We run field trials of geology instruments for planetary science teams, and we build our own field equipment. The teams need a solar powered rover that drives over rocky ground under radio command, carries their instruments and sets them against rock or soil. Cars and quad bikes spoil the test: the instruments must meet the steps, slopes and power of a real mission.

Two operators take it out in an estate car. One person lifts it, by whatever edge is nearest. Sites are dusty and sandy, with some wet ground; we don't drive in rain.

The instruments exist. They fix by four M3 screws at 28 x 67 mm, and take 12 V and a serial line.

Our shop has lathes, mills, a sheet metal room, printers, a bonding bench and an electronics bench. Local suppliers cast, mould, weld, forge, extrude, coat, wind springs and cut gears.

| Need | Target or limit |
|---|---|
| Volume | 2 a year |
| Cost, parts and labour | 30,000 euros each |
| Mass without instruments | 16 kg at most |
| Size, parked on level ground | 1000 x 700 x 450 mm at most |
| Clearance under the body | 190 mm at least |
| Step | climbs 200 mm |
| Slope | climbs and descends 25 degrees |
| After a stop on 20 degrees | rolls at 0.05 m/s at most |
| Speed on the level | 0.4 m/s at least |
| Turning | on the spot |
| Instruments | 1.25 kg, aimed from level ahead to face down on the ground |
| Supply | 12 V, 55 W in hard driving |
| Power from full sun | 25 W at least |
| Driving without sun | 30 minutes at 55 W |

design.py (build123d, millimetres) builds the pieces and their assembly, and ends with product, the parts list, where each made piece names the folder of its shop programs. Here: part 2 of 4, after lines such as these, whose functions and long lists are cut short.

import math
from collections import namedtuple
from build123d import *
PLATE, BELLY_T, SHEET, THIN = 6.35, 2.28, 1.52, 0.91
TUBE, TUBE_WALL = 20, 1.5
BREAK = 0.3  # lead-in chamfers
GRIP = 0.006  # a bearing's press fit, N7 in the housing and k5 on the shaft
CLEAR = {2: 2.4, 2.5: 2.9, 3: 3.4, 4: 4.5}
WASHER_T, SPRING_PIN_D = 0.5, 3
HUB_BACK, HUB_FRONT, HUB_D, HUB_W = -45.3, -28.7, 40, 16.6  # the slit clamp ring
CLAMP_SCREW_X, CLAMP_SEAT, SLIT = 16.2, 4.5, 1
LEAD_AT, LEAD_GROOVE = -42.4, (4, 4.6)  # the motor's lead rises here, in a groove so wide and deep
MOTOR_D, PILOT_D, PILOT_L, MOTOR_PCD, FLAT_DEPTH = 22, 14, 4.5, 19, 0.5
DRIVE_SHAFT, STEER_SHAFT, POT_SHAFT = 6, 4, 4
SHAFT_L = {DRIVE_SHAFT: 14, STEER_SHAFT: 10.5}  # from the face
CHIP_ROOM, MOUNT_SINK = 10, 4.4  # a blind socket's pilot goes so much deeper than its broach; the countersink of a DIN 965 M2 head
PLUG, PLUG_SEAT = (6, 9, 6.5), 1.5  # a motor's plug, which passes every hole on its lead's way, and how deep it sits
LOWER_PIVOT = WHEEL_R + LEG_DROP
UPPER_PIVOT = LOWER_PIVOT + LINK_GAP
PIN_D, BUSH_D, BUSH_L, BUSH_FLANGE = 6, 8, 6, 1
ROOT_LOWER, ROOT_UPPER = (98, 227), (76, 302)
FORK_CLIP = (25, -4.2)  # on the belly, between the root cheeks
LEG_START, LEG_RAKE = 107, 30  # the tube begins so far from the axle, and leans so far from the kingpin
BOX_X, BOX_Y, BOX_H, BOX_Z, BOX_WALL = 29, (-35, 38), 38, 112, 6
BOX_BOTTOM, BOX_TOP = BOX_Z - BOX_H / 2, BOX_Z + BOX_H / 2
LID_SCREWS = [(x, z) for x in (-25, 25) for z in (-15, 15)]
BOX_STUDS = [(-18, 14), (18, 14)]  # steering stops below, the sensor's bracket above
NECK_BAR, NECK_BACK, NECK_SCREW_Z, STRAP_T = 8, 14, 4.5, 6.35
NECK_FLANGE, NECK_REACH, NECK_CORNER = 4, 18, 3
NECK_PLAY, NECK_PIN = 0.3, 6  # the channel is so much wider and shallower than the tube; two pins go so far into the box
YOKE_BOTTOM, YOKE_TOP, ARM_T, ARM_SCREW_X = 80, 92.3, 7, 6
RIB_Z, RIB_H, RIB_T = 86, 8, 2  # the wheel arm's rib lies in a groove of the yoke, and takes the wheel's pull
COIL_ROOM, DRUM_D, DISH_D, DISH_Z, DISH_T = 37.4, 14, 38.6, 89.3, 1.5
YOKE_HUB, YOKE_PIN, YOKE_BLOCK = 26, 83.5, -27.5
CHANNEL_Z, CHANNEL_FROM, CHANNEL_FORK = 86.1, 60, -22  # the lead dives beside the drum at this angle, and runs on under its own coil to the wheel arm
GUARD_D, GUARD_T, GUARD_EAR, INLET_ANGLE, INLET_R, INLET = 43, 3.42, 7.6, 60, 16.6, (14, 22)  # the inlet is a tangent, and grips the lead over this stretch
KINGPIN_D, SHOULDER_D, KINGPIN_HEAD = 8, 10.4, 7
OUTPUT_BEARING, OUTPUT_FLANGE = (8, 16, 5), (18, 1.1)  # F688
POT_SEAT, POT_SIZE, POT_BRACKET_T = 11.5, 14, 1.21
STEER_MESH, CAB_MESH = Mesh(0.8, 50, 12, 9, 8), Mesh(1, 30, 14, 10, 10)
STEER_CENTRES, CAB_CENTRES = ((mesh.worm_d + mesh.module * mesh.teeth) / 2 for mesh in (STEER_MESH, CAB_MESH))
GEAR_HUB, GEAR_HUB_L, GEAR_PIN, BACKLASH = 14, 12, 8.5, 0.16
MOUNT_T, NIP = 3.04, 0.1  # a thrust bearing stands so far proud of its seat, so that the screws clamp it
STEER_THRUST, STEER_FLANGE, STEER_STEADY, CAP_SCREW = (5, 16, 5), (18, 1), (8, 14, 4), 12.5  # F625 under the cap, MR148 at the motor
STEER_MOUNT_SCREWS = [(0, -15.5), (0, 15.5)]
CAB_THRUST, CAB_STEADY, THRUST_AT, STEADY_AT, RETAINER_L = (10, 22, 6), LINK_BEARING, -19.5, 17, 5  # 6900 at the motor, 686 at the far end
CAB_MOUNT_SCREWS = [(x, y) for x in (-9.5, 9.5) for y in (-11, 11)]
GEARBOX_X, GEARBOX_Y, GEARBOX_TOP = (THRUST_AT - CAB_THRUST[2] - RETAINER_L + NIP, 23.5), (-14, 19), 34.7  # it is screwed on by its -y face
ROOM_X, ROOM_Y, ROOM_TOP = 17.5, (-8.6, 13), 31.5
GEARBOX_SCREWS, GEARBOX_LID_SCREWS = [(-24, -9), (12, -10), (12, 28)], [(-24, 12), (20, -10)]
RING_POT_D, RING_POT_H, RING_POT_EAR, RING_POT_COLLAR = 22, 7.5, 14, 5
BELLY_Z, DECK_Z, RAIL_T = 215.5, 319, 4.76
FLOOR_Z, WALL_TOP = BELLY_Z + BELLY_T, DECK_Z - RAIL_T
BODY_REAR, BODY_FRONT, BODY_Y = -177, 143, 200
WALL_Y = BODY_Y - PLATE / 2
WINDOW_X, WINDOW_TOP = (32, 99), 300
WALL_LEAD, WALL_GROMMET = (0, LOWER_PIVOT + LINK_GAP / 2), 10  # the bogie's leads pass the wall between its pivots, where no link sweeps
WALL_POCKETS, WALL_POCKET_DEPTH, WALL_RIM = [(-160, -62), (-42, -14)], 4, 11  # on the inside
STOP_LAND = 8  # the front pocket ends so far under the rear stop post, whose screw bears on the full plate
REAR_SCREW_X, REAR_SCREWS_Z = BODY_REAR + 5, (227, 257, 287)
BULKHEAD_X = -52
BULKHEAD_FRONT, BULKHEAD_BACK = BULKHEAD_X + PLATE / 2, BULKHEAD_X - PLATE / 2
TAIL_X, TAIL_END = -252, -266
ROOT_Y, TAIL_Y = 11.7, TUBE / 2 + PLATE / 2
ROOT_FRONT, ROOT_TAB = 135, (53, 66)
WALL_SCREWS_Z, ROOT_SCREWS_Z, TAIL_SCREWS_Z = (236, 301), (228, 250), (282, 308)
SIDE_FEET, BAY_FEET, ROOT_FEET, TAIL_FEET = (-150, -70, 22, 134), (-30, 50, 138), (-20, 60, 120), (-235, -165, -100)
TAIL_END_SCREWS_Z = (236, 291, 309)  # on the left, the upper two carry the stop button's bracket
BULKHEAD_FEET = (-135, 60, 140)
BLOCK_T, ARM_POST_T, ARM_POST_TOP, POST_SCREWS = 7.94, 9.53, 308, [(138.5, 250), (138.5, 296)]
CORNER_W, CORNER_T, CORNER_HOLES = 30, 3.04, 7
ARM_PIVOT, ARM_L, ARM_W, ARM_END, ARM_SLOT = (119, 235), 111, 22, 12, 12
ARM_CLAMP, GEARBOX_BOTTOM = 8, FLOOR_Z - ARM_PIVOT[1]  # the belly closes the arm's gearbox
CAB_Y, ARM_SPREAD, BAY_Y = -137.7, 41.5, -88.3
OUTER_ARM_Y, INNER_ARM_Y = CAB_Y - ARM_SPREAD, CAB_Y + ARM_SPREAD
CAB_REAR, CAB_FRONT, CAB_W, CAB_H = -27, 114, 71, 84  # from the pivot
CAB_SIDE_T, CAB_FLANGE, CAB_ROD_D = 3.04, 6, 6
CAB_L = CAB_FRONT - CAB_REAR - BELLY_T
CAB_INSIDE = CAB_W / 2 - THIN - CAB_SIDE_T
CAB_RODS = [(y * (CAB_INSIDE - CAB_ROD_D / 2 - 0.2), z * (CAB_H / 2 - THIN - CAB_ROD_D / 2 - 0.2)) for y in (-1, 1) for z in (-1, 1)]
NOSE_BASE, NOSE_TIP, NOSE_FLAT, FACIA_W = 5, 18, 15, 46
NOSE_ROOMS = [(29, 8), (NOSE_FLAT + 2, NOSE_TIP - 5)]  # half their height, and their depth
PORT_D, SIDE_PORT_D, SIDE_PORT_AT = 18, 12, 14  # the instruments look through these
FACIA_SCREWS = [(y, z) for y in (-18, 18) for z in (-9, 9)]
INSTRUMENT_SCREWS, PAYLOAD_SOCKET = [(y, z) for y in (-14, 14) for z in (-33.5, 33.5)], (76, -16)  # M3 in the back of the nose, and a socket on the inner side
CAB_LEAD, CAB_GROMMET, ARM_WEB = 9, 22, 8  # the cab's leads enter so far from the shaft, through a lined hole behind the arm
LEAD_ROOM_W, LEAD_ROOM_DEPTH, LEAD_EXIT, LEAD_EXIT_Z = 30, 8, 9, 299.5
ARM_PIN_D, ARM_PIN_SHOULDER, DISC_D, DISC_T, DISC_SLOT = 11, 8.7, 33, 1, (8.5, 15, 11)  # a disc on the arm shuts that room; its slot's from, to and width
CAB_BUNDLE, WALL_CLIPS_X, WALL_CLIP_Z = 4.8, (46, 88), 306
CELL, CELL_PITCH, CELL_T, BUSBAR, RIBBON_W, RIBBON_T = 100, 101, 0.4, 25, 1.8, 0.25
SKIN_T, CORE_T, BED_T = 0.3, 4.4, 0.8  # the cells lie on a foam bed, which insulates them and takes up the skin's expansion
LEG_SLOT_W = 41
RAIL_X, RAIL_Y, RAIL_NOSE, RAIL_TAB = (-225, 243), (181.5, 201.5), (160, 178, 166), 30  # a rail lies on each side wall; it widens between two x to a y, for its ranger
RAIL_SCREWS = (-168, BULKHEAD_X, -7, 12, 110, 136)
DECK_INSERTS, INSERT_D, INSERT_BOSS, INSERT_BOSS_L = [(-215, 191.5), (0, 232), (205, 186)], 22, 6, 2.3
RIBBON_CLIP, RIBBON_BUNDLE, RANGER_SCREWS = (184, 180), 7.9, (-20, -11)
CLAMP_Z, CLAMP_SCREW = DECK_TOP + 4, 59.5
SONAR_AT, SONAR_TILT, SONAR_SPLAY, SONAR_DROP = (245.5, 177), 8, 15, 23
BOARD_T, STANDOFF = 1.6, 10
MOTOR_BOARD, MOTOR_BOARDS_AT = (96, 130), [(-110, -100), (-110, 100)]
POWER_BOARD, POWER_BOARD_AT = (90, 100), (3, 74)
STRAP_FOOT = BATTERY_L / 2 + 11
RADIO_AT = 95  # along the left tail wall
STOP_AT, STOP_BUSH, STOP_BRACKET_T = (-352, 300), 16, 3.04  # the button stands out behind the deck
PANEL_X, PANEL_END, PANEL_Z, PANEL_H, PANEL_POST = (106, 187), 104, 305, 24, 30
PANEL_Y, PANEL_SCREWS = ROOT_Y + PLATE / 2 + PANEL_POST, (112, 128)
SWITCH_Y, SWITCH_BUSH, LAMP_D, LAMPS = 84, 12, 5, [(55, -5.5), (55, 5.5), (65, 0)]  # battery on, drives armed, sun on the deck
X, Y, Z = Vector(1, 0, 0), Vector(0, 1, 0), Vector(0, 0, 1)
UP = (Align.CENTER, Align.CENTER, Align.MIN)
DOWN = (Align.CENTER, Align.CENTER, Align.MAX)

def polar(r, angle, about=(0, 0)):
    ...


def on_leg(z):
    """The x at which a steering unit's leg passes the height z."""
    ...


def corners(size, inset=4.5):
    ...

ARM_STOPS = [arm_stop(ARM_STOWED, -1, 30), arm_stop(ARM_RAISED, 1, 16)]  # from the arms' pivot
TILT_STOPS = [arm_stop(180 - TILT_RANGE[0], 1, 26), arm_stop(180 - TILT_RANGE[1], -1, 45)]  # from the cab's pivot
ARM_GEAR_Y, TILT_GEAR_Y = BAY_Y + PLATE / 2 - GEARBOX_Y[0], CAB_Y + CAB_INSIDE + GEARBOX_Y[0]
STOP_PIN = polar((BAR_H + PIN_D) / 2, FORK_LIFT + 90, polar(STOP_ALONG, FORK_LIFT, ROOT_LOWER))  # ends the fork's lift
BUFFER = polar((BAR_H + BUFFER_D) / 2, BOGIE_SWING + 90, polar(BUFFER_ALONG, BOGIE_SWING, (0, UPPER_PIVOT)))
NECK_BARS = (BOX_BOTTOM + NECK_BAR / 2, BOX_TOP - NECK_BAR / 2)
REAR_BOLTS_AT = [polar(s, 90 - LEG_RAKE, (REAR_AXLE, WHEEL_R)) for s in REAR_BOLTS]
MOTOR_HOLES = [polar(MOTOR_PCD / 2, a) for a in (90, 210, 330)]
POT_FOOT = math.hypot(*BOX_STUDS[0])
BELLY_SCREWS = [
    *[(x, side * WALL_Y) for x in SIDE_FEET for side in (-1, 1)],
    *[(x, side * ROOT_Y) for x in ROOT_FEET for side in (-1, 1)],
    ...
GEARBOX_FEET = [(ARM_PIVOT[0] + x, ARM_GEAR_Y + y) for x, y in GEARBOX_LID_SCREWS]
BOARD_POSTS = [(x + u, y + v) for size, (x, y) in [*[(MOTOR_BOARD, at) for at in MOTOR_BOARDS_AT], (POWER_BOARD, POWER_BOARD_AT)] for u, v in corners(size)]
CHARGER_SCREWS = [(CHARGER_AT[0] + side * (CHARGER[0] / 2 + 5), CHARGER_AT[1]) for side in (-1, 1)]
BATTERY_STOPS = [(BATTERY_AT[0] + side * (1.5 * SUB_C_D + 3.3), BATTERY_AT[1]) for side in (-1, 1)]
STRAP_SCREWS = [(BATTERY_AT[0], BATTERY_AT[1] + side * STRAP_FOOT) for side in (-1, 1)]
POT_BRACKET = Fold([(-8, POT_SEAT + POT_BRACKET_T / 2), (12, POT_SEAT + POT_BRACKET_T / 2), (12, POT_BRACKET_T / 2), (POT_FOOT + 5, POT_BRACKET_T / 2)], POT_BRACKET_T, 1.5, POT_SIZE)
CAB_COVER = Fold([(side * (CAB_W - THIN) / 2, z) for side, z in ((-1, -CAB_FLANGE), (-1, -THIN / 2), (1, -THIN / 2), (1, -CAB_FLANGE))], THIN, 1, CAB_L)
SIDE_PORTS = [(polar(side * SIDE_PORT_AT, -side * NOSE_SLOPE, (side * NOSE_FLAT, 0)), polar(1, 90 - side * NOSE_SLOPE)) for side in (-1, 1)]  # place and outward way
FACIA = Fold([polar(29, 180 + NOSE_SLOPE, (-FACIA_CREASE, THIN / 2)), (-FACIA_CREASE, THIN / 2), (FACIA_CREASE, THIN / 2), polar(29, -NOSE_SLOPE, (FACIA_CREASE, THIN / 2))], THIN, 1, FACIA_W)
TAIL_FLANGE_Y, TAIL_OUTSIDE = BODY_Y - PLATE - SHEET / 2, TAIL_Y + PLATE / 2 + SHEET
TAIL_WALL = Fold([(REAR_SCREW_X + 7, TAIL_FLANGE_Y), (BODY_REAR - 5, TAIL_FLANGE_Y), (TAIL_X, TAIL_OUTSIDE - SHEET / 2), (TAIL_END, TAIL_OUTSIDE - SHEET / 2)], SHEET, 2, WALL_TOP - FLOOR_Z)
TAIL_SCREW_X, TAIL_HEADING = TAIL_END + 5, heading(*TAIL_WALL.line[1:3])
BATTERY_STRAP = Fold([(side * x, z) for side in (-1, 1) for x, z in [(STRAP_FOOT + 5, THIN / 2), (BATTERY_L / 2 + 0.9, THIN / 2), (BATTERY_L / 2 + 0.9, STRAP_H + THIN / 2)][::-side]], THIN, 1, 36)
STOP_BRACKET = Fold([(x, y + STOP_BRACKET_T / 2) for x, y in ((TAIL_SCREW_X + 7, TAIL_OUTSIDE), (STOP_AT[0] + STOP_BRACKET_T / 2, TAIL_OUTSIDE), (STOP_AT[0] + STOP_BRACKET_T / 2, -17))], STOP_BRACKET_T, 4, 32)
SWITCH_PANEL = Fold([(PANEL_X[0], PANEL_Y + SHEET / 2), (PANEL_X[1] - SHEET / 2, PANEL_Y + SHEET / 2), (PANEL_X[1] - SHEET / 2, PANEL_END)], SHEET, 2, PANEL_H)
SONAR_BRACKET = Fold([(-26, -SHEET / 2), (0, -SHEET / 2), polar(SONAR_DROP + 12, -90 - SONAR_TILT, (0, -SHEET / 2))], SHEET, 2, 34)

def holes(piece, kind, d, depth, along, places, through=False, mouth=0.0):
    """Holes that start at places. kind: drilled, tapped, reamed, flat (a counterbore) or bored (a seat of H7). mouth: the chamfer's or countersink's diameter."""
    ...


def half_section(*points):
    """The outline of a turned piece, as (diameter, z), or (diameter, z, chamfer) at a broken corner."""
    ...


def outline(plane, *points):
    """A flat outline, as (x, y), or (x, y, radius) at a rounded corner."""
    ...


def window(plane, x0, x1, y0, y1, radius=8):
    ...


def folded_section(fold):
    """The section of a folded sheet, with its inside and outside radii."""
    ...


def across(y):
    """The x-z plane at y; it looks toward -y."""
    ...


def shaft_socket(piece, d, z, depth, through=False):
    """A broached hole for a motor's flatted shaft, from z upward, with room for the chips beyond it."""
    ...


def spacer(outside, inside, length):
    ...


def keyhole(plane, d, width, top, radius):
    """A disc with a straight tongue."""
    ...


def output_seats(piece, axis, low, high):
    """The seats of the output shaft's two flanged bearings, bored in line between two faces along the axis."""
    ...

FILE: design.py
def make_steering_box():
    """Alike above and below, so that the rear one is the front one turned over."""
    x, z = BOX_X - BOX_WALL, BOX_H / 2 - BOX_WALL
    near, far = Vector(-BOX_X, STEER_CENTRES, 0), Vector(BOX_X, STEER_CENTRES, 0)
    with BuildPart() as box:
        extrude(window(across(BOX_Y[0]), -BOX_X, BOX_X, -BOX_H / 2, BOX_H / 2, 0.5), BOX_Y[1] - BOX_Y[0], dir=Y)
        extrude(window(across(BOX_Y[0]), -x, x, -z, z, 8.5), BOX_Y[1] - BOX_Y[0] - 3, dir=Y, mode=Mode.SUBTRACT)
        holes(box, "tapped", 2.5, 6, Y, [(u, BOX_Y[0], v) for u, v in LID_SCREWS])
        output_seats(box, Z, -BOX_H / 2, BOX_H / 2)
        for way in (Z, -Z):
            holes(box, "tapped", 3, BOX_WALL + 2, -way, [Vector(u, v, 0) + way * (BOX_H / 2) for u, v in BOX_STUDS], through=True)
        holes(box, "drilled", STEER_STEADY[1] - 1, BOX_WALL + 1, X, [near], through=True, mouth=STEER_STEADY[1] + 2 * BREAK)
        holes(box, "tapped", 3, 6, X, [near + Z * v for u, v in STEER_MOUNT_SCREWS])
        for size, at in ((STEER_THRUST, far), (STEER_STEADY, near + X * (BOX_WALL + 1))):  # the worm's seats are reamed in line
            holes(box, "reamed", size[1] - GRIP, BOX_WALL + 1, -X, [at], through=True, mouth=size[1] - GRIP)
        holes(box, "flat", STEER_FLANGE[0] + 0.4, STEER_FLANGE[1] - NIP, -X, [far])
        holes(box, "tapped", 2.5, 5.5, -X, [far + Z * v for v in (-CAP_SCREW, CAP_SCREW)])
        holes(box, "tapped", 4, BOX_WALL + 1, X, [(-BOX_X, 0, v) for v in (-NECK_SCREW_Z, NECK_SCREW_Z)], through=True)
        holes(box, "drilled", SPRING_PIN_D, NECK_PIN + 0.5, X, [(-BOX_X, 0, v - BOX_Z) for v in NECK_BARS])
    return box.part


def gearbox_room():
    return window(Plane.XY.offset(ROOM_TOP), -ROOM_X, ROOM_X, *ROOM_Y, 6)


def make_cab_gearbox():
    near = Vector(GEARBOX_X[0], 0, CAB_CENTRES)
    with BuildPart() as box:
        extrude(window(Plane.XY.offset(GEARBOX_BOTTOM), *GEARBOX_X, *GEARBOX_Y, 1), GEARBOX_TOP - GEARBOX_BOTTOM)
        extrude(gearbox_room(), ROOM_TOP - GEARBOX_BOTTOM, dir=-Z, mode=Mode.SUBTRACT)
        output_seats(box, Y, *GEARBOX_Y)
        holes(box, "tapped", 3, 7, Y, [(x, GEARBOX_Y[0], z) for x, z in GEARBOX_SCREWS])
        holes(box, "tapped", 2.5, GEARBOX_Y[1] - ROOM_Y[1] + 1, -Y, [(x, GEARBOX_Y[1], 0) for x in (-RING_POT_EAR, RING_POT_EAR)], through=True)
        holes(box, "bored", CAB_THRUST[1], THRUST_AT - near.X, X, [near])
        holes(box, "flat", CAB_THRUST[1] - 3, -ROOM_X - near.X + 6, X, [near])
        holes(box, "tapped", 3, 6, X, [near + Vector(0, v, u) for u, v in CAB_MOUNT_SCREWS])
        holes(box, "bored", CAB_STEADY[1], CAB_STEADY[2] + 2, X, [(STEADY_AT - 1.5, 0, CAB_CENTRES)], mouth=CAB_STEADY[1])  # in line with the first; its bearing floats
        holes(box, "tapped", 3, 7, Z, [(x, y, GEARBOX_BOTTOM) for x, y in GEARBOX_LID_SCREWS])
    return box.part


def make_gearbox_lid():
    with BuildPart() as lid:
        extrude(window(Plane.XY, *GEARBOX_X, *GEARBOX_Y, 1), THIN)
        holes(lid, "drilled", CLEAR[3], THIN, -Z, [(x, y, THIN) for x, y in GEARBOX_LID_SCREWS], through=True)
    return lid.part


Thread = namedtuple("Thread", "lead tip root gap")  # gap: the groove's width at its root
FLANK = math.tan(math.radians(20))


def worm_thread(mesh):
    lead = round(math.pi * mesh.module / math.cos(math.asin(mesh.module / mesh.worm_d)), 3)
    return Thread(lead, mesh.worm_d + 2 * mesh.module, mesh.worm_d - 2.5 * mesh.module, lead / 2 - 2.5 * mesh.module * FLANK)


def cut_worm(mesh):
    """A single-start, right-hand thread along z."""
    lead, tip, root, gap = worm_thread(mesh)
    wide = gap / 2 + (tip / 2 + 0.1 - root / 2) * FLANK
    turn = Solid.sweep(outline(Plane.XZ, (root / 2, -gap / 2), (tip / 2 + 0.1, -wide), (tip / 2 + 0.1, wide), (root / 2, gap / 2)).face(), Edge.make_helix(lead, lead, mesh.worm_d / 2), is_frenet=True)
    for k in range(-4, 4):
        with Locations((0, 0, k * lead)):
            add(turn, mode=Mode.SUBTRACT)


SOCKET_L = {d: length - PILOT_L for d, length in SHAFT_L.items()}  # a worm slides on its motor's shaft, which gives it torque and nothing else
STEER_WORM_END, CAB_WORM_END = (end - MOUNT_T + PILOT_L + 0.7 for end in (-BOX_X, GEARBOX_X[0] - NIP))


def make_steering_worm():
    half, tip, end = STEER_MESH.worm_half, worm_thread(STEER_MESH).tip, BOX_X - NIP
    steady, journal, thrust = STEER_WORM_END + STEER_STEADY[2] + 0.5, BOX_X + NIP - STEER_THRUST[2], STEER_THRUST[0]
    with BuildPart() as worm:
        revolve(half_section(
            (0, STEER_WORM_END), (STEER_STEADY[0] - 0.01, STEER_WORM_END, BREAK), (STEER_STEADY[0] - 0.01, steady), (9.6, steady), (9.6, -half - 7), (9, -half - 7), (9, -half), (tip, -half), (tip, half), (9, half),
            (9, journal - 3), (7.5, journal - 3), (7.5, journal), (thrust, journal), (thrust, end, BREAK), (0, end)), Axis.Z)
        holes(worm, "tapped", 3, 7, -Z, [(0, 0, end)])
        shaft_socket(worm, STEER_SHAFT, STEER_WORM_END, SOCKET_L[STEER_SHAFT])
        cut_worm(STEER_MESH)
    return worm.part


def make_cab_worm():
    half, tip, end = CAB_MESH.worm_half, worm_thread(CAB_MESH).tip, STEADY_AT + CAB_STEADY[2]
    clip, thrust = THRUST_AT - CAB_THRUST[2], CAB_THRUST[0]
    with BuildPart() as worm:
        revolve(half_section(
            (0, CAB_WORM_END), (thrust, CAB_WORM_END, BREAK), (thrust, clip - 1.1), (9.6, clip - 1.1), (9.6, clip), (thrust, clip),  # groove for DIN 471 10
            (thrust, THRUST_AT), (13, THRUST_AT), (13, -half - 7), (11, -half - 7), (11, -half), (tip, -half), (tip, half), (11, half),
            (11, STEADY_AT - 1), (8, STEADY_AT - 1), (8, STEADY_AT), (CAB_STEADY[0], STEADY_AT), (CAB_STEADY[0], end, BREAK), (0, end)), Axis.Z)
        shaft_socket(worm, DRIVE_SHAFT, CAB_WORM_END, SOCKET_L[DRIVE_SHAFT])
        cut_worm(CAB_MESH)
    return worm.part


def make_worm_retainer():
    """Clamps the thrust bearing's outer ring, and centres the motor's pilot"""
    outside, room = CAB_THRUST[1] - 0.03, CAB_THRUST[1] - 3
    with BuildPart() as retainer:
        revolve(half_section((PILOT_D + 0.02, 0), (outside, 0, BREAK), (outside, RETAINER_L, BREAK), (room, RETAINER_L), (room, 2), (PILOT_D + 0.02, 2)), Axis.Z)
    return retainer.part


def wheel_section(mesh, z):
    """A throated worm wheel's teeth at z from its middle; at z = 0 a tooth points along x."""
    m, (lead, worm_tip, _, _), centres = mesh.module, worm_thread(mesh), (mesh.worm_d + mesh.module * mesh.teeth) / 2
    pitch, wrap = mesh.teeth * lead / math.tau, lambda r: math.sqrt(r**2 - z**2)
    root, tip = centres - wrap(worm_tip / 2 + m / 4), min(centres - wrap(mesh.worm_d / 2 - m), m * (mesh.teeth + 3) / 2)
    base, thicker = pitch * math.cos(math.radians(20)), 1.6 * (worm_tip / 2 - wrap(worm_tip / 2)) * FLANK
    unwound = lambda r: math.tan(a := math.acos(min(base / r, 1))) - a
    half = lambda r: math.degrees((lead / 2 - BACKLASH + thicker) / (2 * pitch) + unwound(pitch) - unwound(r))
    twist, step = math.degrees(math.asin(2 * z / worm_tip) / mesh.teeth), 360 / mesh.teeth
    edges = []
    for a in (twist + step * k for k in range(mesh.teeth)):
        rise, fall = ([(*polar(r, a + side * half(r)), z) for r in (root, (root + tip) / 2, tip)] for side in (-1, 1))
        gap = (*polar(root, a + step - half(root)), z)
        edges += [Edge.make_three_point_arc(*rise), Edge.make_line(rise[2], fall[2]), Edge.make_three_point_arc(*reversed(fall)), Edge.make_line(fall[0], gap)]
    return Face(Wire(edges))


def make_worm_wheel(mesh):
    throat = mesh.worm_d / 2 - mesh.module
    edge, rim = mesh.face / 2, math.sqrt(throat**2 - (throat - mesh.module / 2) ** 2)
    with BuildPart() as wheel:
        loft([wheel_section(mesh, z) for z in (-edge, -rim, 0, rim, edge)], ruled=True)
        revolve(half_section((0, -GEAR_HUB_L), (GEAR_HUB, -GEAR_HUB_L, BREAK), (GEAR_HUB, 0), (0, 0)), Axis.Z)
        holes(wheel, "reamed", KINGPIN_D, GEAR_HUB_L + edge, -Z, [(0, 0, edge)], through=True)
        cross_pin(wheel, GEAR_HUB, X, -GEAR_PIN)
    return wheel.part


def cross_pin(piece, d, way, z):
    holes(piece, "drilled", SPRING_PIN_D, d, -way, [way * (d / 2) + Z * z], through=True, mouth=SPRING_PIN_D + 2 * BREAK)


def motor_mount(x, y, screws):
    with BuildPart() as mount:
        extrude(window(Plane.XY, -x, x, -y, y, 2), MOUNT_T)
        holes(mount, "reamed", PILOT_D, MOUNT_T, -Z, [(0, 0, MOUNT_T)], through=True, mouth=PILOT_D)
        holes(mount, "drilled", 2.2, MOUNT_T, -Z, [(u, v, MOUNT_T) for u, v in MOTOR_HOLES], through=True, mouth=MOUNT_SINK)
        holes(mount, "drilled", CLEAR[3], MOUNT_T, -Z, [(u, v, MOUNT_T) for u, v in screws], through=True)
    return mount.part


def make_motor_mount():
    return motor_mount(11.5, BOX_H / 2, STEER_MOUNT_SCREWS)


def make_cab_motor_mount():
    return motor_mount(GEARBOX_TOP - CAB_CENTRES, -GEARBOX_Y[0] - 0.2, CAB_MOUNT_SCREWS)


def make_steering_worm_cap():
    with BuildPart() as cap:
        with BuildSketch():
            SlotOverall(2 * CAP_SCREW + 9, STEER_FLANGE[0] + 0.5, rotation=90)
        extrude(amount=SHEET)
        holes(cap, "drilled", 11, SHEET, -Z, [(0, 0, SHEET)], through=True)
        holes(cap, "drilled", CLEAR[2.5], SHEET, -Z, [(0, y, SHEET) for y in (-CAP_SCREW, CAP_SCREW)], through=True)
    return cap.part


# ---- Steering


def make_name_plate():
    """The steering box's lid."""
    with BuildPart() as lid:
        extrude(window(Plane.XY, -BOX_X, BOX_X, -BOX_H / 2, BOX_H / 2, 0.5), SHEET)
        holes(lid, "drilled", CLEAR[2.5], SHEET, -Z, [(x, y, SHEET) for x, y in LID_SCREWS], through=True)
    return lid.part


def make_kingpin():
    top, shank, seat = BOX_TOP + KINGPIN_HEAD, KINGPIN_D - 0.01, KINGPIN_D + GRIP
    with BuildPart() as pin:
        revolve(half_section(
            (0, YOKE_BOTTOM), (shank, YOKE_BOTTOM, 0.5), (shank, BOX_TOP - 6), (seat, BOX_TOP - OUTPUT_BEARING[2]), (seat, BOX_TOP), (SHOULDER_D, BOX_TOP), (SHOULDER_D, top, BREAK), (0, top)), Axis.Z)
        holes(pin, "reamed", POT_SHAFT, 6, -Z, [(0, 0, top)])
        cross_pin(pin, KINGPIN_D, Y, BOX_Z - GEAR_PIN)
        cross_pin(pin, KINGPIN_D, X, YOKE_PIN)
        holes(pin, "tapped", 2.5, SHOULDER_D / 2 - 1, Y, [(0, -SHOULDER_D / 2, top - 3)], through=True)
    return pin.part


def rib_groove():
    low, high = RIB_Z - RIB_H / 2, RIB_Z + RIB_H / 2
    return outline(across(HUB_BACK + ARM_T + RIB_T), (-TUBE, low), (TUBE, low), (TUBE, high), (-TUBE, high))


YOKE_END, CHANNEL_R = HUB_BACK + ARM_T + 0.2, (DRUM_D + LEAD_GROOVE[0]) / 2
CHANNEL_LEAVES = -math.degrees(math.asin(CHANNEL_R / -CHANNEL_FORK))


def yoke_outline(z, d):
    """A disc with the yoke's bar toward -y."""
    return keyhole(Plane.XY.offset(z).rotated((0, 0, 180)), d, TUBE, -YOKE_END, 4)


def dish_floor(margin):
    with BuildSketch(Plane.XY.offset(DISH_Z)) as floor:
        add(window(Plane.XY, -DISH_D / 2 - margin, DISH_D / 2 + margin, YOKE_BLOCK, DISH_D / 2 + margin, 6))
        Circle(DRUM_D / 2, mode=Mode.SUBTRACT)
    return floor.sketch


def lead_channel():
    """It has a branch on each side of the drum, as the front and the rear lead are wound opposite ways."""
    with BuildLine() as branch:
        CenterArc((0, 0), CHANNEL_R, CHANNEL_LEAVES, CHANNEL_FROM - CHANNEL_LEAVES)
        Line(polar(CHANNEL_R, CHANNEL_LEAVES), (0, CHANNEL_FORK))
    with BuildSketch(Plane.XY.offset(CHANNEL_Z)) as channel:
        SlotArc(branch.wire(), LEAD_GROOVE[0])
        mirror(about=Plane.YZ)
        with Locations((0, (CHANNEL_FORK + YOKE_END) / 2)):
            SlotCenterToCenter(CHANNEL_FORK - YOKE_END + 2, LEAD_GROOVE[0], rotation=90)
    return channel.sketch


def make_steering_yoke():
    with BuildPart() as yoke:
        extrude(yoke_outline(YOKE_BOTTOM, YOKE_HUB), YOKE_TOP - YOKE_BOTTOM)
        extrude(yoke_outline(DISH_Z - DISH_T, DISH_D), DISH_T)
        extrude(dish_floor(1), YOKE_TOP - DISH_Z, mode=Mode.SUBTRACT)
        with Locations((0, 0, YOKE_TOP)):
            Cylinder(SHOULDER_D / 2, BOX_BOTTOM - YOKE_TOP - 0.1, align=UP)
        extrude(rib_groove(), RIB_T, dir=-Y, mode=Mode.SUBTRACT)
        chamfer(yoke.edges().filter_by(Axis.X).group_by(Axis.Y)[0].sort_by(Axis.Z)[1:3], BREAK)
        extrude(lead_channel(), YOKE_TOP - CHANNEL_Z, dir=Z, mode=Mode.SUBTRACT)
        holes(yoke, "reamed", KINGPIN_D, BOX_BOTTOM - YOKE_BOTTOM - 0.1, -Z, [(0, 0, BOX_BOTTOM - 0.1)], through=True)
        cross_pin(yoke, YOKE_HUB, X, YOKE_PIN)
        holes(yoke, "tapped", 3, 7.5, Y, [(x, HUB_BACK + ARM_T + RIB_T, RIB_Z) for x in (-ARM_SCREW_X, ARM_SCREW_X)])
    return yoke.part


INLET_PLANE = Plane(polar(INLET_R, INLET_ANGLE), x_dir=polar(1, INLET_ANGLE + 90), z_dir=Z)  # x runs out along the lead


def make_lead_guard():
    """The ring round the wheel lead's coil, on the steering stops' screws. The rear one is the front one turned over"""
    half = LEAD_GROOVE[0] / 2
    with BuildPart() as guard:
        with BuildSketch():
            Circle(GUARD_D / 2)
            with Locations(*BOX_STUDS):
                Circle(GUARD_EAR / 2)
            add(window(INLET_PLANE, 0, INLET[1], -half - 3, half + 3, 1))
            Circle(COIL_ROOM / 2, mode=Mode.SUBTRACT)
            add(outline(INLET_PLANE, (0, -half), (INLET[1] + 1, -half), (INLET[1] + 1, half), (INLET[0] - 1.5, half), (INLET[0] - 3.5, half + 3), (0, half + 3)), mode=Mode.SUBTRACT)
        extrude(amount=GUARD_T)
        holes(guard, "drilled", CLEAR[3], GUARD_T, Z, [(x, y, 0) for x, y in BOX_STUDS], through=True)
    return guard.part


def neck_outline(notched):
    low, high, front = BOX_BOTTOM + NECK_BAR, BOX_TOP - NECK_BAR, -BOX_X - NECK_FLANGE
    rear_low, rear_high = (on_leg(z) - NECK_REACH for z in NECK_BARS)
    notch = [(front, high, NECK_CORNER), (front, low, NECK_CORNER), (rear_low, low)] if notched else [(rear_low, high)]
    return outline(across(NECK_PLAY - TUBE / 2), (-BOX_X, BOX_BOTTOM), (-BOX_X, BOX_TOP), (rear_high, BOX_TOP), (rear_high, high), *notch, (rear_low, BOX_BOTTOM))


def make_steering_neck():
    """Two bars from the box to the leg, which lies in a slanted channel."""
    with BuildPart() as neck:
        extrude(neck_outline(True), TUBE / 2 + NECK_BACK - NECK_PLAY, dir=Y)
        with BuildSketch(across(-TUBE / 2)):
            Rectangle(TUBE + NECK_PLAY, 400, rotation=LEG_RAKE)
        extrude(amount=TUBE, dir=Y, mode=Mode.SUBTRACT)
        holes(neck, "drilled", CLEAR[3], NECK_BACK - TUBE / 2, -Y, [(on_leg(z), NECK_BACK, z) for z in NECK_BARS], through=True)
        holes(neck, "drilled", CLEAR[4], NECK_FLANGE + 1, -X, [(-BOX_X, 0, BOX_Z + z) for z in (-NECK_SCREW_Z, NECK_SCREW_Z)], through=True)
        holes(neck, "drilled", SPRING_PIN_D, 9, -X, [(-BOX_X, 0, z) for z in NECK_BARS])
    return neck.part


def make_neck_strap():
    with BuildPart() as strap:
        extrude(window(Plane.XY, -NECK_REACH, NECK_REACH, -NECK_BAR / 2, NECK_BAR / 2, 0.5), STRAP_T)
        holes(strap, "tapped", 3, STRAP_T, Z, [(0, 0, 0)], through=True)
    return strap.part


def make_sensor_bracket():
    with BuildPart() as bracket:
        extrude(folded_section(POT_BRACKET), POT_BRACKET.width / 2, both=True)
        holes(bracket, "drilled", 6.2, POT_BRACKET_T, Z, [(0, 0, POT_SEAT)], through=True)
        holes(bracket, "drilled", CLEAR[3], POT_BRACKET_T, Z, [(POT_FOOT, 0, 0)], through=True)
    return bracket.part


# ---- Body


def feet(piece, xs):
    holes(piece, "tapped", 3, 7, Z, [(x, 0, FLOOR_Z) for x in xs])


def through_plate(piece, kind, d, places, t=PLATE, mouth=0.0):
    holes(piece, kind, d, t, Y, [(x, -t / 2, z) for x, z in places], through=True, mouth=mouth)


def make_belly_plate():
    bay_out, bay_in, notch, tail = -BODY_Y + PLATE + LEAD_ROOM_DEPTH, BAY_Y - PLATE / 2, ROOT_Y - PLATE / 2, TAIL_WALL.line[1][0] - 1
    taper = [(TAIL_END, TUBE / 2 + 0.2), (TAIL_END, TAIL_OUTSIDE), (TAIL_X - 1, TAIL_OUTSIDE), (tail, BODY_Y - PLATE), (BODY_REAR, BODY_Y)]
    with BuildPart() as belly:
        extrude(outline(
            Plane.XY, *[(x, -y) for x, y in taper], (BODY_FRONT, -BODY_Y, 2), (BODY_FRONT, bay_out), (BULKHEAD_FRONT, bay_out, 3), (BULKHEAD_FRONT, bay_in, 3), (BODY_FRONT, bay_in),
            (BODY_FRONT, -notch), (ROOT_LOWER[0] - 10, -notch, 2), (ROOT_LOWER[0] - 10, notch, 2), (BODY_FRONT, notch), (BODY_FRONT, BODY_Y, 2),
            *reversed(taper), (TAIL_X + 9, TUBE / 2 + 0.2), (TAIL_X + 9, -TUBE / 2 - 0.2)), BELLY_T, dir=Z)
        holes(belly, "drilled", CLEAR[3], BELLY_T, Z, [(x, y, 0) for x, y in BELLY_SCREWS + GEARBOX_FEET + BOARD_POSTS + CHARGER_SCREWS + STRAP_SCREWS + BATTERY_STOPS + [FORK_CLIP]], through=True)
    return belly.part


def wall_pockets(right):
    face, tops = PLATE / 2 - WALL_POCKET_DEPTH, (WALL_TOP - WALL_RIM / 2, BUFFER[1] - STOP_LAND)
    return [window(across(face if right else -face), *span, FLOOR_Z + WALL_RIM, top) for span, top in zip(WALL_POCKETS, tops)]


def side_wall(right):
    with BuildPart() as wall:
        extrude(outline(
            Plane.XZ, (BODY_REAR, FLOOR_Z), (WINDOW_X[0], FLOOR_Z), (WINDOW_X[0], WINDOW_TOP, 6), (WINDOW_X[1], WINDOW_TOP, 6), (WINDOW_X[1], FLOOR_Z),
            (BODY_FRONT, FLOOR_Z), (BODY_FRONT, WALL_TOP), (BODY_REAR, WALL_TOP)), PLATE / 2, both=True)
        through_plate(wall, "drilled", WALL_GROMMET, [WALL_LEAD])
        through_plate(wall, "reamed", PIN_D, [(0, LOWER_PIVOT), (0, UPPER_PIVOT)])
        through_plate(wall, "drilled", CLEAR[4], [(side * BUFFER[0], BUFFER[1]) for side in (-1, 1)])
        through_plate(wall, "drilled", CLEAR[3], [(BULKHEAD_X, z) for z in WALL_SCREWS_Z])
        feet(wall, SIDE_FEET)
        holes(wall, "tapped", 3, 6.5, -Z, [(x, 0, WALL_TOP) for x in RAIL_SCREWS])
        through_plate(wall, "drilled", CLEAR[3], [(REAR_SCREW_X, z) for z in REAR_SCREWS_Z])
        for pocket in wall_pockets(right):
            extrude(pocket, WALL_POCKET_DEPTH, dir=Y if right else -Y, mode=Mode.SUBTRACT)
        if right:
            through_plate(wall, "drilled", CLEAR[4], [ARM_PIVOT])
            through_plate(wall, "drilled", CLEAR[3], POST_SCREWS)
            through_plate(wall, "tapped", 3, [(x, WALL_CLIP_Z) for x in WALL_CLIPS_X])
        else:
            holes(wall, "tapped", 3, 7, -X, [(BODY_FRONT, 0, z) for z in WALL_SCREWS_Z])
    return wall.part


def make_right_wall():
    return side_wall(True)


def make_left_wall():
    return side_wall(False)

def make_bulkhead():
    """Drawn with its length along x; it stands across the body."""
    end, notch = BODY_Y - PLATE, RAIL_Y[0] - 0.5
    left = [(end, FLOOR_Z), (end, WALL_TOP - 0.5), (notch, WALL_TOP - 0.5), (notch, DECK_Z)]
    with BuildPart() as wall:
        extrude(outline(Plane.XZ, *left, *[(-y, z) for y, z in reversed(left)]), PLATE / 2, both=True)
        for start, stop in ((13 - end, BAY_Y - 8), (BAY_Y + 8, -22), (22, 100), (110, end - 13)):
            extrude(window(Plane.XZ, start, stop, FLOOR_Z + 13, DECK_Z - 9), PLATE, both=True, mode=Mode.SUBTRACT)
        through_plate(wall, "drilled", CLEAR[3], [(BAY_Y, z) for z in WALL_SCREWS_Z])
        through_plate(wall, "drilled", CLEAR[3], [(side * y, z) for side in (-1, 1) for y, zs in ((ROOT_Y, ROOT_SCREWS_Z), (TAIL_Y, TAIL_SCREWS_Z)) for z in zs])
        feet(wall, BULKHEAD_FEET)
        for way in (X, -X):
            holes(wall, "tapped", 3, 7, -way, [way * end + Z * z for z in WALL_SCREWS_Z])
    return wall.part


def make_bay_wall():
    with BuildPart() as wall:
        extrude(outline(Plane.XZ, (BULKHEAD_FRONT, FLOOR_Z), (BODY_FRONT, FLOOR_Z), (BODY_FRONT, DECK_Z), (BULKHEAD_FRONT, DECK_Z)), PLATE / 2, both=True)
        extrude(window(Plane.XZ, BULKHEAD_FRONT + 13, 70, FLOOR_Z + 13, DECK_Z - 9), PLATE, both=True, mode=Mode.SUBTRACT)
        through_plate(wall, "drilled", SHOULDER_D + 1.6, [ARM_PIVOT])
        through_plate(wall, "drilled", CLEAR[3], [(ARM_PIVOT[0] + x, ARM_PIVOT[1] + z) for x, z in GEARBOX_SCREWS], mouth=6.72)
        through_plate(wall, "tapped", 4, [(ARM_PIVOT[0] + x, ARM_PIVOT[1] + z) for x, z in ARM_STOPS])
        feet(wall, BAY_FEET)
        holes(wall, "tapped", 3, 7, X, [(BULKHEAD_FRONT, 0, z) for z in WALL_SCREWS_Z])
    return wall.part


def make_root_cheek():
    with BuildPart() as cheek:
        extrude(outline(
            Plane.XZ, (BULKHEAD_FRONT, FLOOR_Z), (ROOT_FRONT, FLOOR_Z), (ROOT_FRONT, DECK_Z, 4), (ROOT_TAB[1], DECK_Z), (ROOT_TAB[1], CLAMP_Z), (ROOT_TAB[0], CLAMP_Z),
            (ROOT_TAB[0], DECK_Z), (36, DECK_Z, 4), (BULKHEAD_FRONT + 12, 258), (BULKHEAD_FRONT, 258)), PLATE / 2, both=True)
        extrude(outline(Plane.XZ, (BULKHEAD_FRONT + 14, FLOOR_Z + 13, 4), (74, FLOOR_Z + 13, 8), (74, 278, 8), (42, 296, 8), (24, 296, 8), (BULKHEAD_FRONT + 14, 246, 4)), PLATE, both=True, mode=Mode.SUBTRACT)
        through_plate(cheek, "reamed", PIN_D, [ROOT_LOWER, ROOT_UPPER, STOP_PIN])
        through_plate(cheek, "tapped", 3, [(x, PANEL_Z) for x in PANEL_SCREWS])
        feet(cheek, ROOT_FEET)
        holes(cheek, "tapped", 3, 7, X, [(BULKHEAD_FRONT, 0, z) for z in ROOT_SCREWS_Z])
        holes(cheek, "tapped", 3, 6, -Z, [(CLAMP_SCREW, 0, CLAMP_Z)])
    return cheek.part


def make_tail_cheek():
    with BuildPart() as cheek:
        extrude(outline(Plane.XZ, (TAIL_END, FLOOR_Z), (TAIL_FEET[-1] + 10, FLOOR_Z), (BULKHEAD_BACK, 274), (BULKHEAD_BACK, DECK_Z), (TAIL_END, DECK_Z)), PLATE / 2, both=True)
        extrude(outline(Plane.XZ, (-232, FLOOR_Z + 13, 5), (-98, FLOOR_Z + 13, 8), (-70, 276, 8), (-70, DECK_Z - 9, 8), (-192, DECK_Z - 9, 8)), PLATE, both=True, mode=Mode.SUBTRACT)
        through_plate(cheek, "drilled", CLEAR[4], REAR_BOLTS_AT)
        through_plate(cheek, "tapped", 3, [(TAIL_SCREW_X, z) for z in TAIL_END_SCREWS_Z])
        feet(cheek, TAIL_FEET)
        holes(cheek, "tapped", 3, 7, -X, [(BULKHEAD_BACK, 0, z) for z in TAIL_SCREWS_Z])
    return cheek.part


def tail_wall(left):
    """Drawn lying: its z is the distance from the body's middle, and its y runs down the left wall and up the right one."""
    level = lambda z: (z - (FLOOR_Z + WALL_TOP) / 2) * (-1 if left else 1)
    u, w = polar(1, TAIL_HEADING + 90)
    with BuildPart() as wall:
        extrude(folded_section(TAIL_WALL), TAIL_WALL.width / 2, both=True)
        holes(wall, "drilled", 3.8, SHEET, -Z, [(REAR_SCREW_X, level(z), BODY_Y - PLATE) for z in REAR_SCREWS_Z], through=True)
        holes(wall, "drilled", 3.8, SHEET, -Z, [(TAIL_SCREW_X, level(z), TAIL_OUTSIDE) for z in TAIL_END_SCREWS_Z], through=True)
        if left:
            x, z = polar(-SHEET / 2, TAIL_HEADING + 90, polar(RADIO_AT, TAIL_HEADING, TAIL_WALL.line[1]))
            holes(wall, "drilled", 6.2, SHEET, (u, 0, w), [(x, 0, z)], through=True)
    return wall.part


def make_left_tail_wall():
    return tail_wall(True)


def make_right_tail_wall():
    return tail_wall(False)


def make_stop_bracket():
    """Drawn lying."""
    with BuildPart() as bracket:
        extrude(folded_section(STOP_BRACKET), STOP_BRACKET.width / 2, both=True)
        holes(bracket, "drilled", STOP_BUSH + 0.2, STOP_BRACKET_T, X, [(STOP_AT[0], 0, 0)], through=True)
        holes(bracket, "drilled", CLEAR[3], STOP_BRACKET_T, Z, [(TAIL_SCREW_X, z - STOP_AT[1], TAIL_OUTSIDE) for z in TAIL_END_SCREWS_Z[1:]], through=True)
    return bracket.part


def make_switch_panel():
    """Drawn lying."""
    with BuildPart() as panel:
        extrude(folded_section(SWITCH_PANEL), SWITCH_PANEL.width / 2, both=True)
        holes(panel, "drilled", CLEAR[3], SHEET, Z, [(x, 0, PANEL_Y) for x in PANEL_SCREWS], through=True)
        holes(panel, "drilled", SWITCH_BUSH + 0.2, SHEET, -X, [(PANEL_X[1], 0, SWITCH_Y)], through=True)
        holes(panel, "drilled", LAMP_D + 0.2, SHEET, -X, [(PANEL_X[1], -z, y) for y, z in LAMPS], through=True)
    return panel.part


def make_pivot_block():
    """Backs both axles; the leads turn aft in its notch"""
    low, high, notch = FLOOR_Z + 1, UPPER_PIVOT + 10, WALL_GROMMET / 2 + 2
    with BuildPart() as block:
        extrude(outline(
            Plane.XZ, (-10, low, 3), (14, low, 3), (14, high, 3), (-10, high, 3), (-10, WALL_LEAD[1] + notch, 2), (notch, WALL_LEAD[1] + notch, 5),
            (notch, WALL_LEAD[1] - notch, 5), (-10, WALL_LEAD[1] - notch, 2)), BLOCK_T / 2, both=True)
        through_plate(block, "reamed", PIN_D, [(0, LOWER_PIVOT), (0, UPPER_PIVOT)], BLOCK_T)
    return block.part


def lead_room():
    """Round about the arm's pin, and open aft at its top"""
    x, r, low, top = ARM_PIVOT[0], LEAD_ROOM_W / 2, LEAD_EXIT_Z - LEAD_EXIT / 2, LEAD_EXIT_Z + LEAD_EXIT / 2
    with BuildSketch(across(LEAD_ROOM_DEPTH - ARM_POST_T / 2)) as room:
        add(outline(Plane.XY, (x - r, ARM_PIVOT[1]), (x + r, ARM_PIVOT[1]), (x + r, top, 12), (WINDOW_X[1] - 6, top, 4), (WINDOW_X[1] - 6, low, 4), (x - r, low, 4)))
        with Locations(ARM_PIVOT):
            Circle(r)
    return room.sketch


def make_arm_post():
    with BuildPart() as post:
        extrude(window(Plane.XZ, WINDOW_X[1], BODY_FRONT + 4, FLOOR_Z, ARM_POST_TOP, 1), ARM_POST_T / 2, both=True)
        through_plate(post, "tapped", 3, POST_SCREWS, ARM_POST_T)
        extrude(lead_room(), LEAD_ROOM_DEPTH, dir=-Y, mode=Mode.SUBTRACT)
        holes(post, "flat", LEAD_ROOM_W, ARM_POST_T - LEAD_ROOM_DEPTH, -Y, [(ARM_PIVOT[0], ARM_POST_T / 2, ARM_PIVOT[1])], through=True)
    return post.part


def make_corner_post():
    """Drawn with its width along x; it stands across the left wall's front edge."""
    with BuildPart() as post:
        extrude(window(Plane.XZ, BODY_Y - CORNER_W, BODY_Y + 1, BELLY_Z, WALL_TOP - 0.5, 1), CORNER_T / 2, both=True)
        through_plate(post, "drilled", 5, [(BODY_Y - 14, 230 + 13 * k) for k in range(CORNER_HOLES)], CORNER_T)
        through_plate(post, "drilled", CLEAR[3], [(WALL_Y, z) for z in WALL_SCREWS_Z], CORNER_T)
    return post.part


def make_battery_strap():
    with BuildPart() as strap:
        extrude(folded_section(BATTERY_STRAP), BATTERY_STRAP.width / 2, both=True)
        holes(strap, "drilled", 3.8, THIN, Z, [(x, 0, 0) for x in (-STRAP_FOOT, STRAP_FOOT)], through=True)
    return strap.part


def circuit_board(size):
    with BuildPart() as board:
        with BuildSketch():
            Rectangle(*size)
            with Locations(*corners(size)):
                Circle(1.6, mode=Mode.SUBTRACT)
        extrude(amount=BOARD_T)
    return board.part


def make_motor_board():
    return circuit_board(MOTOR_BOARD)


def make_power_board():
    return circuit_board(POWER_BOARD)


# ---- Cab


def make_cab_arm():
    """A cross pin carries the torque; at the cab's end a slit and a screw take up the play."""
    screw_at = (ARM_L + ARM_CLAMP, 0, SLIT / 2)
    with BuildPart() as arm:
        extrude(window(Plane.XZ, -ARM_END, ARM_L + ARM_END, -ARM_W / 2, ARM_W / 2, 1), PLATE / 2, both=True)
        extrude(window(Plane.XZ, ARM_WEB, ARM_L - ARM_WEB, -ARM_SLOT / 2, ARM_SLOT / 2, 3), PLATE, both=True, mode=Mode.SUBTRACT)
        through_plate(arm, "reamed", KINGPIN_D, [(0, 0), (ARM_L, 0)])
        holes(arm, "drilled", SPRING_PIN_D, ARM_W, -Z, [(x, 0, ARM_W / 2) for x in (0, ARM_L)], through=True, mouth=SPRING_PIN_D + 2 * BREAK)
        holes(arm, "drilled", CLEAR[2.5], (ARM_W - SLIT) / 2, -Z, [(screw_at[0], 0, ARM_W / 2)])
        holes(arm, "tapped", 2.5, (ARM_W + SLIT) / 2, -Z, [screw_at], through=True)
        with Locations((ARM_L, 0, 0)):
            Box(ARM_END, PLATE, SLIT, align=(Align.MIN, Align.CENTER, Align.CENTER), mode=Mode.SUBTRACT)
    return arm.part


def make_lead_disc():
    with BuildPart() as disc:
        with BuildSketch():
            Circle(DISC_D / 2)
            Circle(BUSH_D / 2 + 0.1, mode=Mode.SUBTRACT)
        extrude(amount=DISC_T)
        with BuildSketch():
            add(window(Plane.XY, DISC_SLOT[0], DISC_D, -DISC_SLOT[2] / 2, DISC_SLOT[2] / 2, 2))
            Circle(DISC_SLOT[1], mode=Mode.INTERSECT)
        extrude(amount=DISC_T, mode=Mode.SUBTRACT)
    return disc.part


def output_shaft(gear_y, tip):
    """z = 0 is the worm wheel's middle. Its shoulder lies between the inner arm and the first bearing, its clip behind the second."""
    shank, shoulder, clip, face = KINGPIN_D - 0.01, -GEARBOX_Y[0], -GEARBOX_Y[1] - 0.1, abs(INNER_ARM_Y - gear_y) - PLATE / 2
    with BuildPart() as shaft:
        revolve(half_section(
            (0, face + PLATE), (shank, face + PLATE, BREAK), (shank, face), (SHOULDER_D, face), (SHOULDER_D, shoulder), (shank, shoulder),
            (shank, clip), (6, clip), (6, clip - 0.8), (shank, clip - 0.8), (shank, tip, BREAK), (0, tip)), Axis.Z)  # groove for DIN 6799 6
        for z in (face + PLATE / 2, -GEAR_PIN, *[tip + PLATE / 2] * (gear_y == TILT_GEAR_Y)):
            cross_pin(shaft, KINGPIN_D, X, z)
    return shaft.part


def make_arm_shaft():
    return output_shaft(ARM_GEAR_Y, -GEARBOX_Y[1] - RING_POT_H - RING_POT_COLLAR - 1)


def make_cab_shaft():
    return output_shaft(TILT_GEAR_Y, OUTER_ARM_Y - PLATE / 2 - TILT_GEAR_Y)


def cab_side(inner):
    half = CAB_H / 2 - THIN - CAB_COVER.radius
    with BuildPart() as side:
        extrude(outline(Plane.XZ, (CAB_FRONT - CAB_L, -half), (CAB_FRONT, -half), (CAB_FRONT, half), (CAB_FRONT - CAB_L, half)), CAB_SIDE_T / 2, both=True)
        through_plate(side, "drilled", SHOULDER_D + 1.6 if inner else CAB_GROMMET, [(0, 0)], CAB_SIDE_T)
        if inner:
            holes(side, "drilled", CLEAR[3], CAB_SIDE_T, -Y, [(-x, CAB_SIDE_T / 2, z) for x, z in GEARBOX_SCREWS], through=True, mouth=6.72)
            holes(side, "drilled", 4.1, CAB_SIDE_T, -Y, [(x, CAB_SIDE_T / 2, z) for x, z in TILT_STOPS], through=True)
    return side.part


def make_inner_cab_side():
    return cab_side(True)


def make_outer_cab_side():
    return cab_side(False)


def make_cab_cover():
    with BuildPart() as cover:
        extrude(folded_section(CAB_COVER), CAB_COVER.width / 2, both=True)
    return cover.part


def make_cab_rod():
    with BuildPart() as rod:
        revolve(half_section((0, 0), (CAB_ROD_D, 0, BREAK), (CAB_ROD_D, CAB_L, BREAK), (0, CAB_L)), Axis.Z)
        holes(rod, "tapped", 3, 7, Z, [(0, 0, 0)])
        holes(rod, "tapped", 3, 7, -Z, [(0, 0, CAB_L)])
    return rod.part


def make_cab_end():
    with BuildPart() as end:
        extrude(window(Plane.XY, -CAB_W / 2 - 0.5, CAB_W / 2 + 0.5, -CAB_H / 2 - 0.5, CAB_H / 2 + 0.5, 1), BELLY_T)
        holes(end, "drilled", CLEAR[3], BELLY_T, Z, [(y, z, 0) for y, z in CAB_RODS], through=True)
    return end.part


def nose_room(half):
    return window(Plane.YZ, 4 - CAB_INSIDE, CAB_INSIDE - 4, -half, half, 6)


def make_cab_nose():
    """Three facets, one for each instrument."""
    half = CAB_H / 2
    with BuildPart() as nose:
        extrude(outline(Plane.XZ, (0, -half), (NOSE_BASE, -half), (NOSE_TIP, -NOSE_FLAT, 1), (NOSE_TIP, NOSE_FLAT, 1), (NOSE_BASE, half), (0, half)), CAB_W / 2 + 0.5, both=True)
        for z, deep in NOSE_ROOMS:
            extrude(nose_room(z), deep, dir=X, mode=Mode.SUBTRACT)
        holes(nose, "flat", 6, NOSE_TIP - 2.5, -X, [(NOSE_TIP, y, z) for y, z in CAB_RODS])
        holes(nose, "drilled", CLEAR[3], 2.5, X, [(0, y, z) for y, z in CAB_RODS], through=True)
        holes(nose, "tapped", 3, 5, X, [(0, y, z) for y, z in INSTRUMENT_SCREWS])
        holes(nose, "tapped", 2.5, 5, -X, [(NOSE_TIP, y, z) for y, z in FACIA_SCREWS], through=True)
        holes(nose, "drilled", PORT_D, 5, -X, [(NOSE_TIP, 0, 0)], through=True)
        for (along, drop), (u, w) in SIDE_PORTS:
            holes(nose, "drilled", SIDE_PORT_D, 10, (-w, 0, -u), [(NOSE_TIP + drop, 0, along)], through=True)
    return nose.part


def make_cab_facia():
    with BuildPart() as facia:
        extrude(folded_section(FACIA), FACIA.width / 2, both=True)
        holes(facia, "drilled", CLEAR[2.5], THIN, Z, [(z, y, 0) for y, z in FACIA_SCREWS], through=True)
        holes(facia, "drilled", PORT_D, THIN, Z, [(0, 0, 0)], through=True)
        for (along, drop), (u, w) in SIDE_PORTS:
            holes(facia, "drilled", SIDE_PORT_D, THIN, (u, 0, w), [(along, 0, drop)], through=True)
    return facia.part


# ---- Deck


def deck_outline():
    """Six columns of cells, stepped at both ends, with a notch for the fork and slots for the bogie legs."""
    p, slot = CELL_PITCH, 2 * CELL_PITCH + LEG_SLOT_W
    left = [(-3.5 * p, 2 * p), (-2.5 * p, 2 * p), (-2.5 * p, 3 * p), (1.5 * p, 3 * p), (1.5 * p, slot), (0.5 * p, slot, 2), (0.5 * p, 2 * p, 2), (2.5 * p, 2 * p), (2.5 * p, 0.5 * p), (0.5 * p, 0.5 * p, 2)]
    with BuildSketch() as deck:
        add(outline(Plane.XY, *[(q[0], -q[1], *q[2:]) for q in left], *reversed(left)))
        with Locations((-p, slot - LEG_SLOT_W / 2), (-p, LEG_SLOT_W / 2 - slot)):
            RectangleRounded(p, LEG_SLOT_W, 2, mode=Mode.SUBTRACT)
    return deck.sketch


def deck_layer(t, insert_hole=0.0):
    with BuildPart() as layer:
        extrude(deck_outline(), t, dir=Z)
        if insert_hole:
            holes(layer, "drilled", insert_hole, t, Z, [(x, side * y, 0) for x, y in DECK_INSERTS for side in (-1, 1)], through=True)
    return layer.part


def make_top_skin():
    return deck_layer(SKIN_T)


def make_bottom_skin():
    return deck_layer(SKIN_T, INSERT_BOSS + 0.6)


def make_deck_core():
    return deck_layer(CORE_T, INSERT_D + 0.4)


def make_cell_bed():
    return deck_layer(BED_T)


def make_deck_insert():
    """Its screw clamps the bottom skin between it and the rail"""
    with BuildPart() as insert:
        revolve(half_section((0, -INSERT_BOSS_L), (INSERT_BOSS, -INSERT_BOSS_L, BREAK), (INSERT_BOSS, 0), (INSERT_D, 0, BREAK), (INSERT_D, CORE_T), (0, CORE_T)), Axis.Z)
        holes(insert, "tapped", 3, INSERT_BOSS_L + CORE_T, Z, [(0, 0, -INSERT_BOSS_L)], through=True)
    return insert.part


def deck_rail(side):
    """It carries the deck on a side wall, and a ranger on its front end."""
    (rear, front), (inner, outer), (start, end, wide), tab = RAIL_X, RAIL_Y, RAIL_NOSE, DECK_INSERTS[1][1] + 10
    edge = [(rear, inner, 3), (start, inner, 10), (end, wide, 10), (front, wide, 3), (front, outer, 3),
            (RAIL_TAB / 2, outer, 4), (RAIL_TAB / 2, tab, 8), (-RAIL_TAB / 2, tab, 8), (-RAIL_TAB / 2, outer, 4), (rear, outer, 3)]
    on_top = lambda places: [(x, side * y, RAIL_T) for x, y in places]
    with BuildPart() as rail:
        extrude(outline(Plane.XY, *[(x, side * y, r) for x, y, r in edge]), RAIL_T, dir=Z)
        holes(rail, "drilled", CLEAR[3], RAIL_T, -Z, on_top((x, WALL_Y) for x in RAIL_SCREWS), through=True, mouth=6.72)
        holes(rail, "drilled", INSERT_BOSS + 1, INSERT_BOSS_L, -Z, on_top(DECK_INSERTS))
        holes(rail, "drilled", 3.8, RAIL_T, -Z, on_top(DECK_INSERTS), through=True)
        holes(rail, "tapped", 3, RAIL_T, -Z, on_top([RIBBON_CLIP, *[polar(x, SONAR_SPLAY, SONAR_AT) for x in RANGER_SCREWS]]), through=True)
    return rail.part


def make_left_deck_rail():
    return deck_rail(1)


def make_right_deck_rail():
    return deck_rail(-1)


def make_deck_clamp():
    """Ties the root cheeks together at the end of the fork's notch, clear of the cells and their leads."""
    left = [(36, 54, 1), (70, 54, 1), (70, 44), (66, 44), (66, ROOT_Y - PLATE / 2), (45, ROOT_Y - PLATE / 2, 1)]
    with BuildPart() as clamp:
        extrude(outline(Plane.XY, *[(q[0], -q[1], *q[2:]) for q in left], *reversed(left)), SHEET, dir=Z)
        holes(clamp, "drilled", CLEAR[3], SHEET, Z, [(CLAMP_SCREW, y, 0) for y in (-ROOT_Y, ROOT_Y)], through=True)
    return clamp.part


def make_ranger_bracket():
    with BuildPart() as bracket:
        extrude(folded_section(SONAR_BRACKET), SONAR_BRACKET.width / 2, both=True)
        holes(bracket, "drilled", CLEAR[3], SHEET, -Z, [(x, 0, 0) for x in RANGER_SCREWS], through=True)
    return bracket.part


# ---- Bought parts

SCREW_HEADS = {  # diameter and height
    "ISO4762": {2: (3.8, 2), 2.5: (4.5, 2.5), 3: (5.5, 3), 4: (7, 4)},
    "ISO7380": {2.5: (4.7, 1.4), 3: (5.7, 1.65), 4: (7.6, 2.2)},
    "ISO7045": {2: (4, 1.6)},
    "ISO10642": {2.5: (5.6, 1.55), 3: (6.72, 1.86)},
    "DIN965": {2: (3.8, 1.2)},
}


def make_screw(standard, m, length):
    tip = [(m, -length, 0.12 * m), (0, -length)]
    if standard == "ISO4026":
        top, head = 0, [(m, 0)]
    else:
        d, high = SCREW_HEADS[standard][m]
        top = 0 if standard in ("ISO10642", "DIN965") else high
        if not top:
            head = [(d, 0), *[(d, (d - m) / 2 - high)] * (standard == "DIN965"), (m, -high)]
        elif standard == "ISO4762":
            head = [(d, high, 0.1 * high), (d, 0), (m, 0)]
        else:
            head = [(0.6 * d, high), (0.88 * d, 0.55 * high), (d, 0.15 * high), (d, 0), (m, 0)]
    with BuildPart() as screw:
        revolve(half_section((0, top), *head, *tip), Axis.Z)
        with BuildSketch(Plane.XY.offset(top)):
            RegularPolygon(m * (0.25 if standard == "ISO4026" else 0.4 if standard == "ISO4762" else 0.31), 6, major_radius=False)
        extrude(amount=-0.4 * m, mode=Mode.SUBTRACT)
    return screw.part


def make_nut(m, flats, high):
    with BuildPart() as nut:
        with BuildSketch():
            RegularPolygon(flats / 2, 6, major_radius=False)
            Circle(m / 2, mode=Mode.SUBTRACT)
        extrude(amount=high)
    return nut.part


def make_washer():
    with BuildPart() as washer:
        revolve(half_section((3.2, 0), (7, 0), (7, WASHER_T), (3.2, WASHER_T)), Axis.Z)
    return washer.part


def make_spring_pin(length):
    """As it sits in its hole, with its slit closed; free, it is 3.4 across."""
    return spacer(SPRING_PIN_D, SPRING_PIN_D - 1.2, length)


def make_clip(groove, outside, t, mouth):
    """An E-clip or a circlip, open toward +x."""
    with BuildPart() as clip:
        with BuildSketch():
            Circle(outside / 2)
            Circle(groove / 2, mode=Mode.SUBTRACT)
            Rectangle(outside, mouth, align=(Align.MIN, Align.CENTER), mode=Mode.SUBTRACT)
        extrude(amount=t)
    return clip.part


def make_bearing_ring(size, outer, flange=None):
    bore, outside, wide = size
    split = bore + 0.32 * (outside - bore)
    with BuildPart() as ring:
        if not outer:
            revolve(half_section((bore, 0, BREAK), (split, 0), (split, wide), (bore, wide, BREAK)), Axis.Z)
        else:
            rim = [(outside, wide - flange[1]), (flange[0], wide - flange[1]), (flange[0], wide)] if flange else [(outside, wide, BREAK)]
            revolve(half_section((split + 0.2, 0), (outside, 0, BREAK), *rim, (split + 0.2, wide)), Axis.Z)
    return ring.part


def make_bush():
    with BuildPart() as bush:
        revolve(half_section((PIN_D + 0.04, BUSH_FLANGE, BREAK), (12, BUSH_FLANGE, 0.5), (12, 0), (BUSH_D, 0), (BUSH_D, -BUSH_L, BREAK), (PIN_D + 0.04, -BUSH_L)), Axis.Z)
    return bush.part


def make_gear_motor(length, shaft):
    seam = 33 - length
    with BuildPart() as motor:
        revolve(half_section(
            (0, -length), (MOTOR_D - 2, -length), (MOTOR_D - 2, 5 - length), (MOTOR_D, 5 - length), (MOTOR_D, seam - 0.5), (MOTOR_D - 1, seam), (MOTOR_D, seam + 0.5),
            (MOTOR_D, 0, BREAK), (PILOT_D - 0.02, 0), (PILOT_D - 0.02, PILOT_L, BREAK), (shaft + 0.06, PILOT_L), (shaft + 0.06, -5.1), (0, -5.1)), Axis.Z)
        with Locations((0, 0, -length)):
            Box(*PLUG[:2], PLUG_SEAT, align=UP, mode=Mode.SUBTRACT)
        holes(motor, "flat", 2, 5.5, -Z, [(x, y, 0) for x, y in MOTOR_HOLES])
    return motor.part


def make_motor_shaft(d):
    with BuildPart() as shaft:
        revolve(half_section((0, -5), (d - 0.01, -5), (d - 0.01, SHAFT_L[d], BREAK), (0, SHAFT_L[d])), Axis.Z)
        with Locations((d / 2 - FLAT_DEPTH + 1, 0, PILOT_L + 0.2)):
            Box(2, d, SHAFT_L[d], align=UP, mode=Mode.SUBTRACT)
    return shaft.part


def make_potentiometer():
    with BuildPart() as pot:
        Box(POT_SIZE, POT_SIZE, POT_SIZE, align=UP)
        fillet(pot.edges().filter_by(Axis.Z), 1.5)
        with Locations((POT_SIZE / 2, 0, POT_SIZE / 2)):
            Box(6, 9, 4)
        Cylinder(3, 4.5, align=DOWN)
        with Locations((0, 0, 3.1)):
            Cylinder(POT_SHAFT / 2 + 0.03, 8, align=DOWN, mode=Mode.SUBTRACT)
    return pot.part
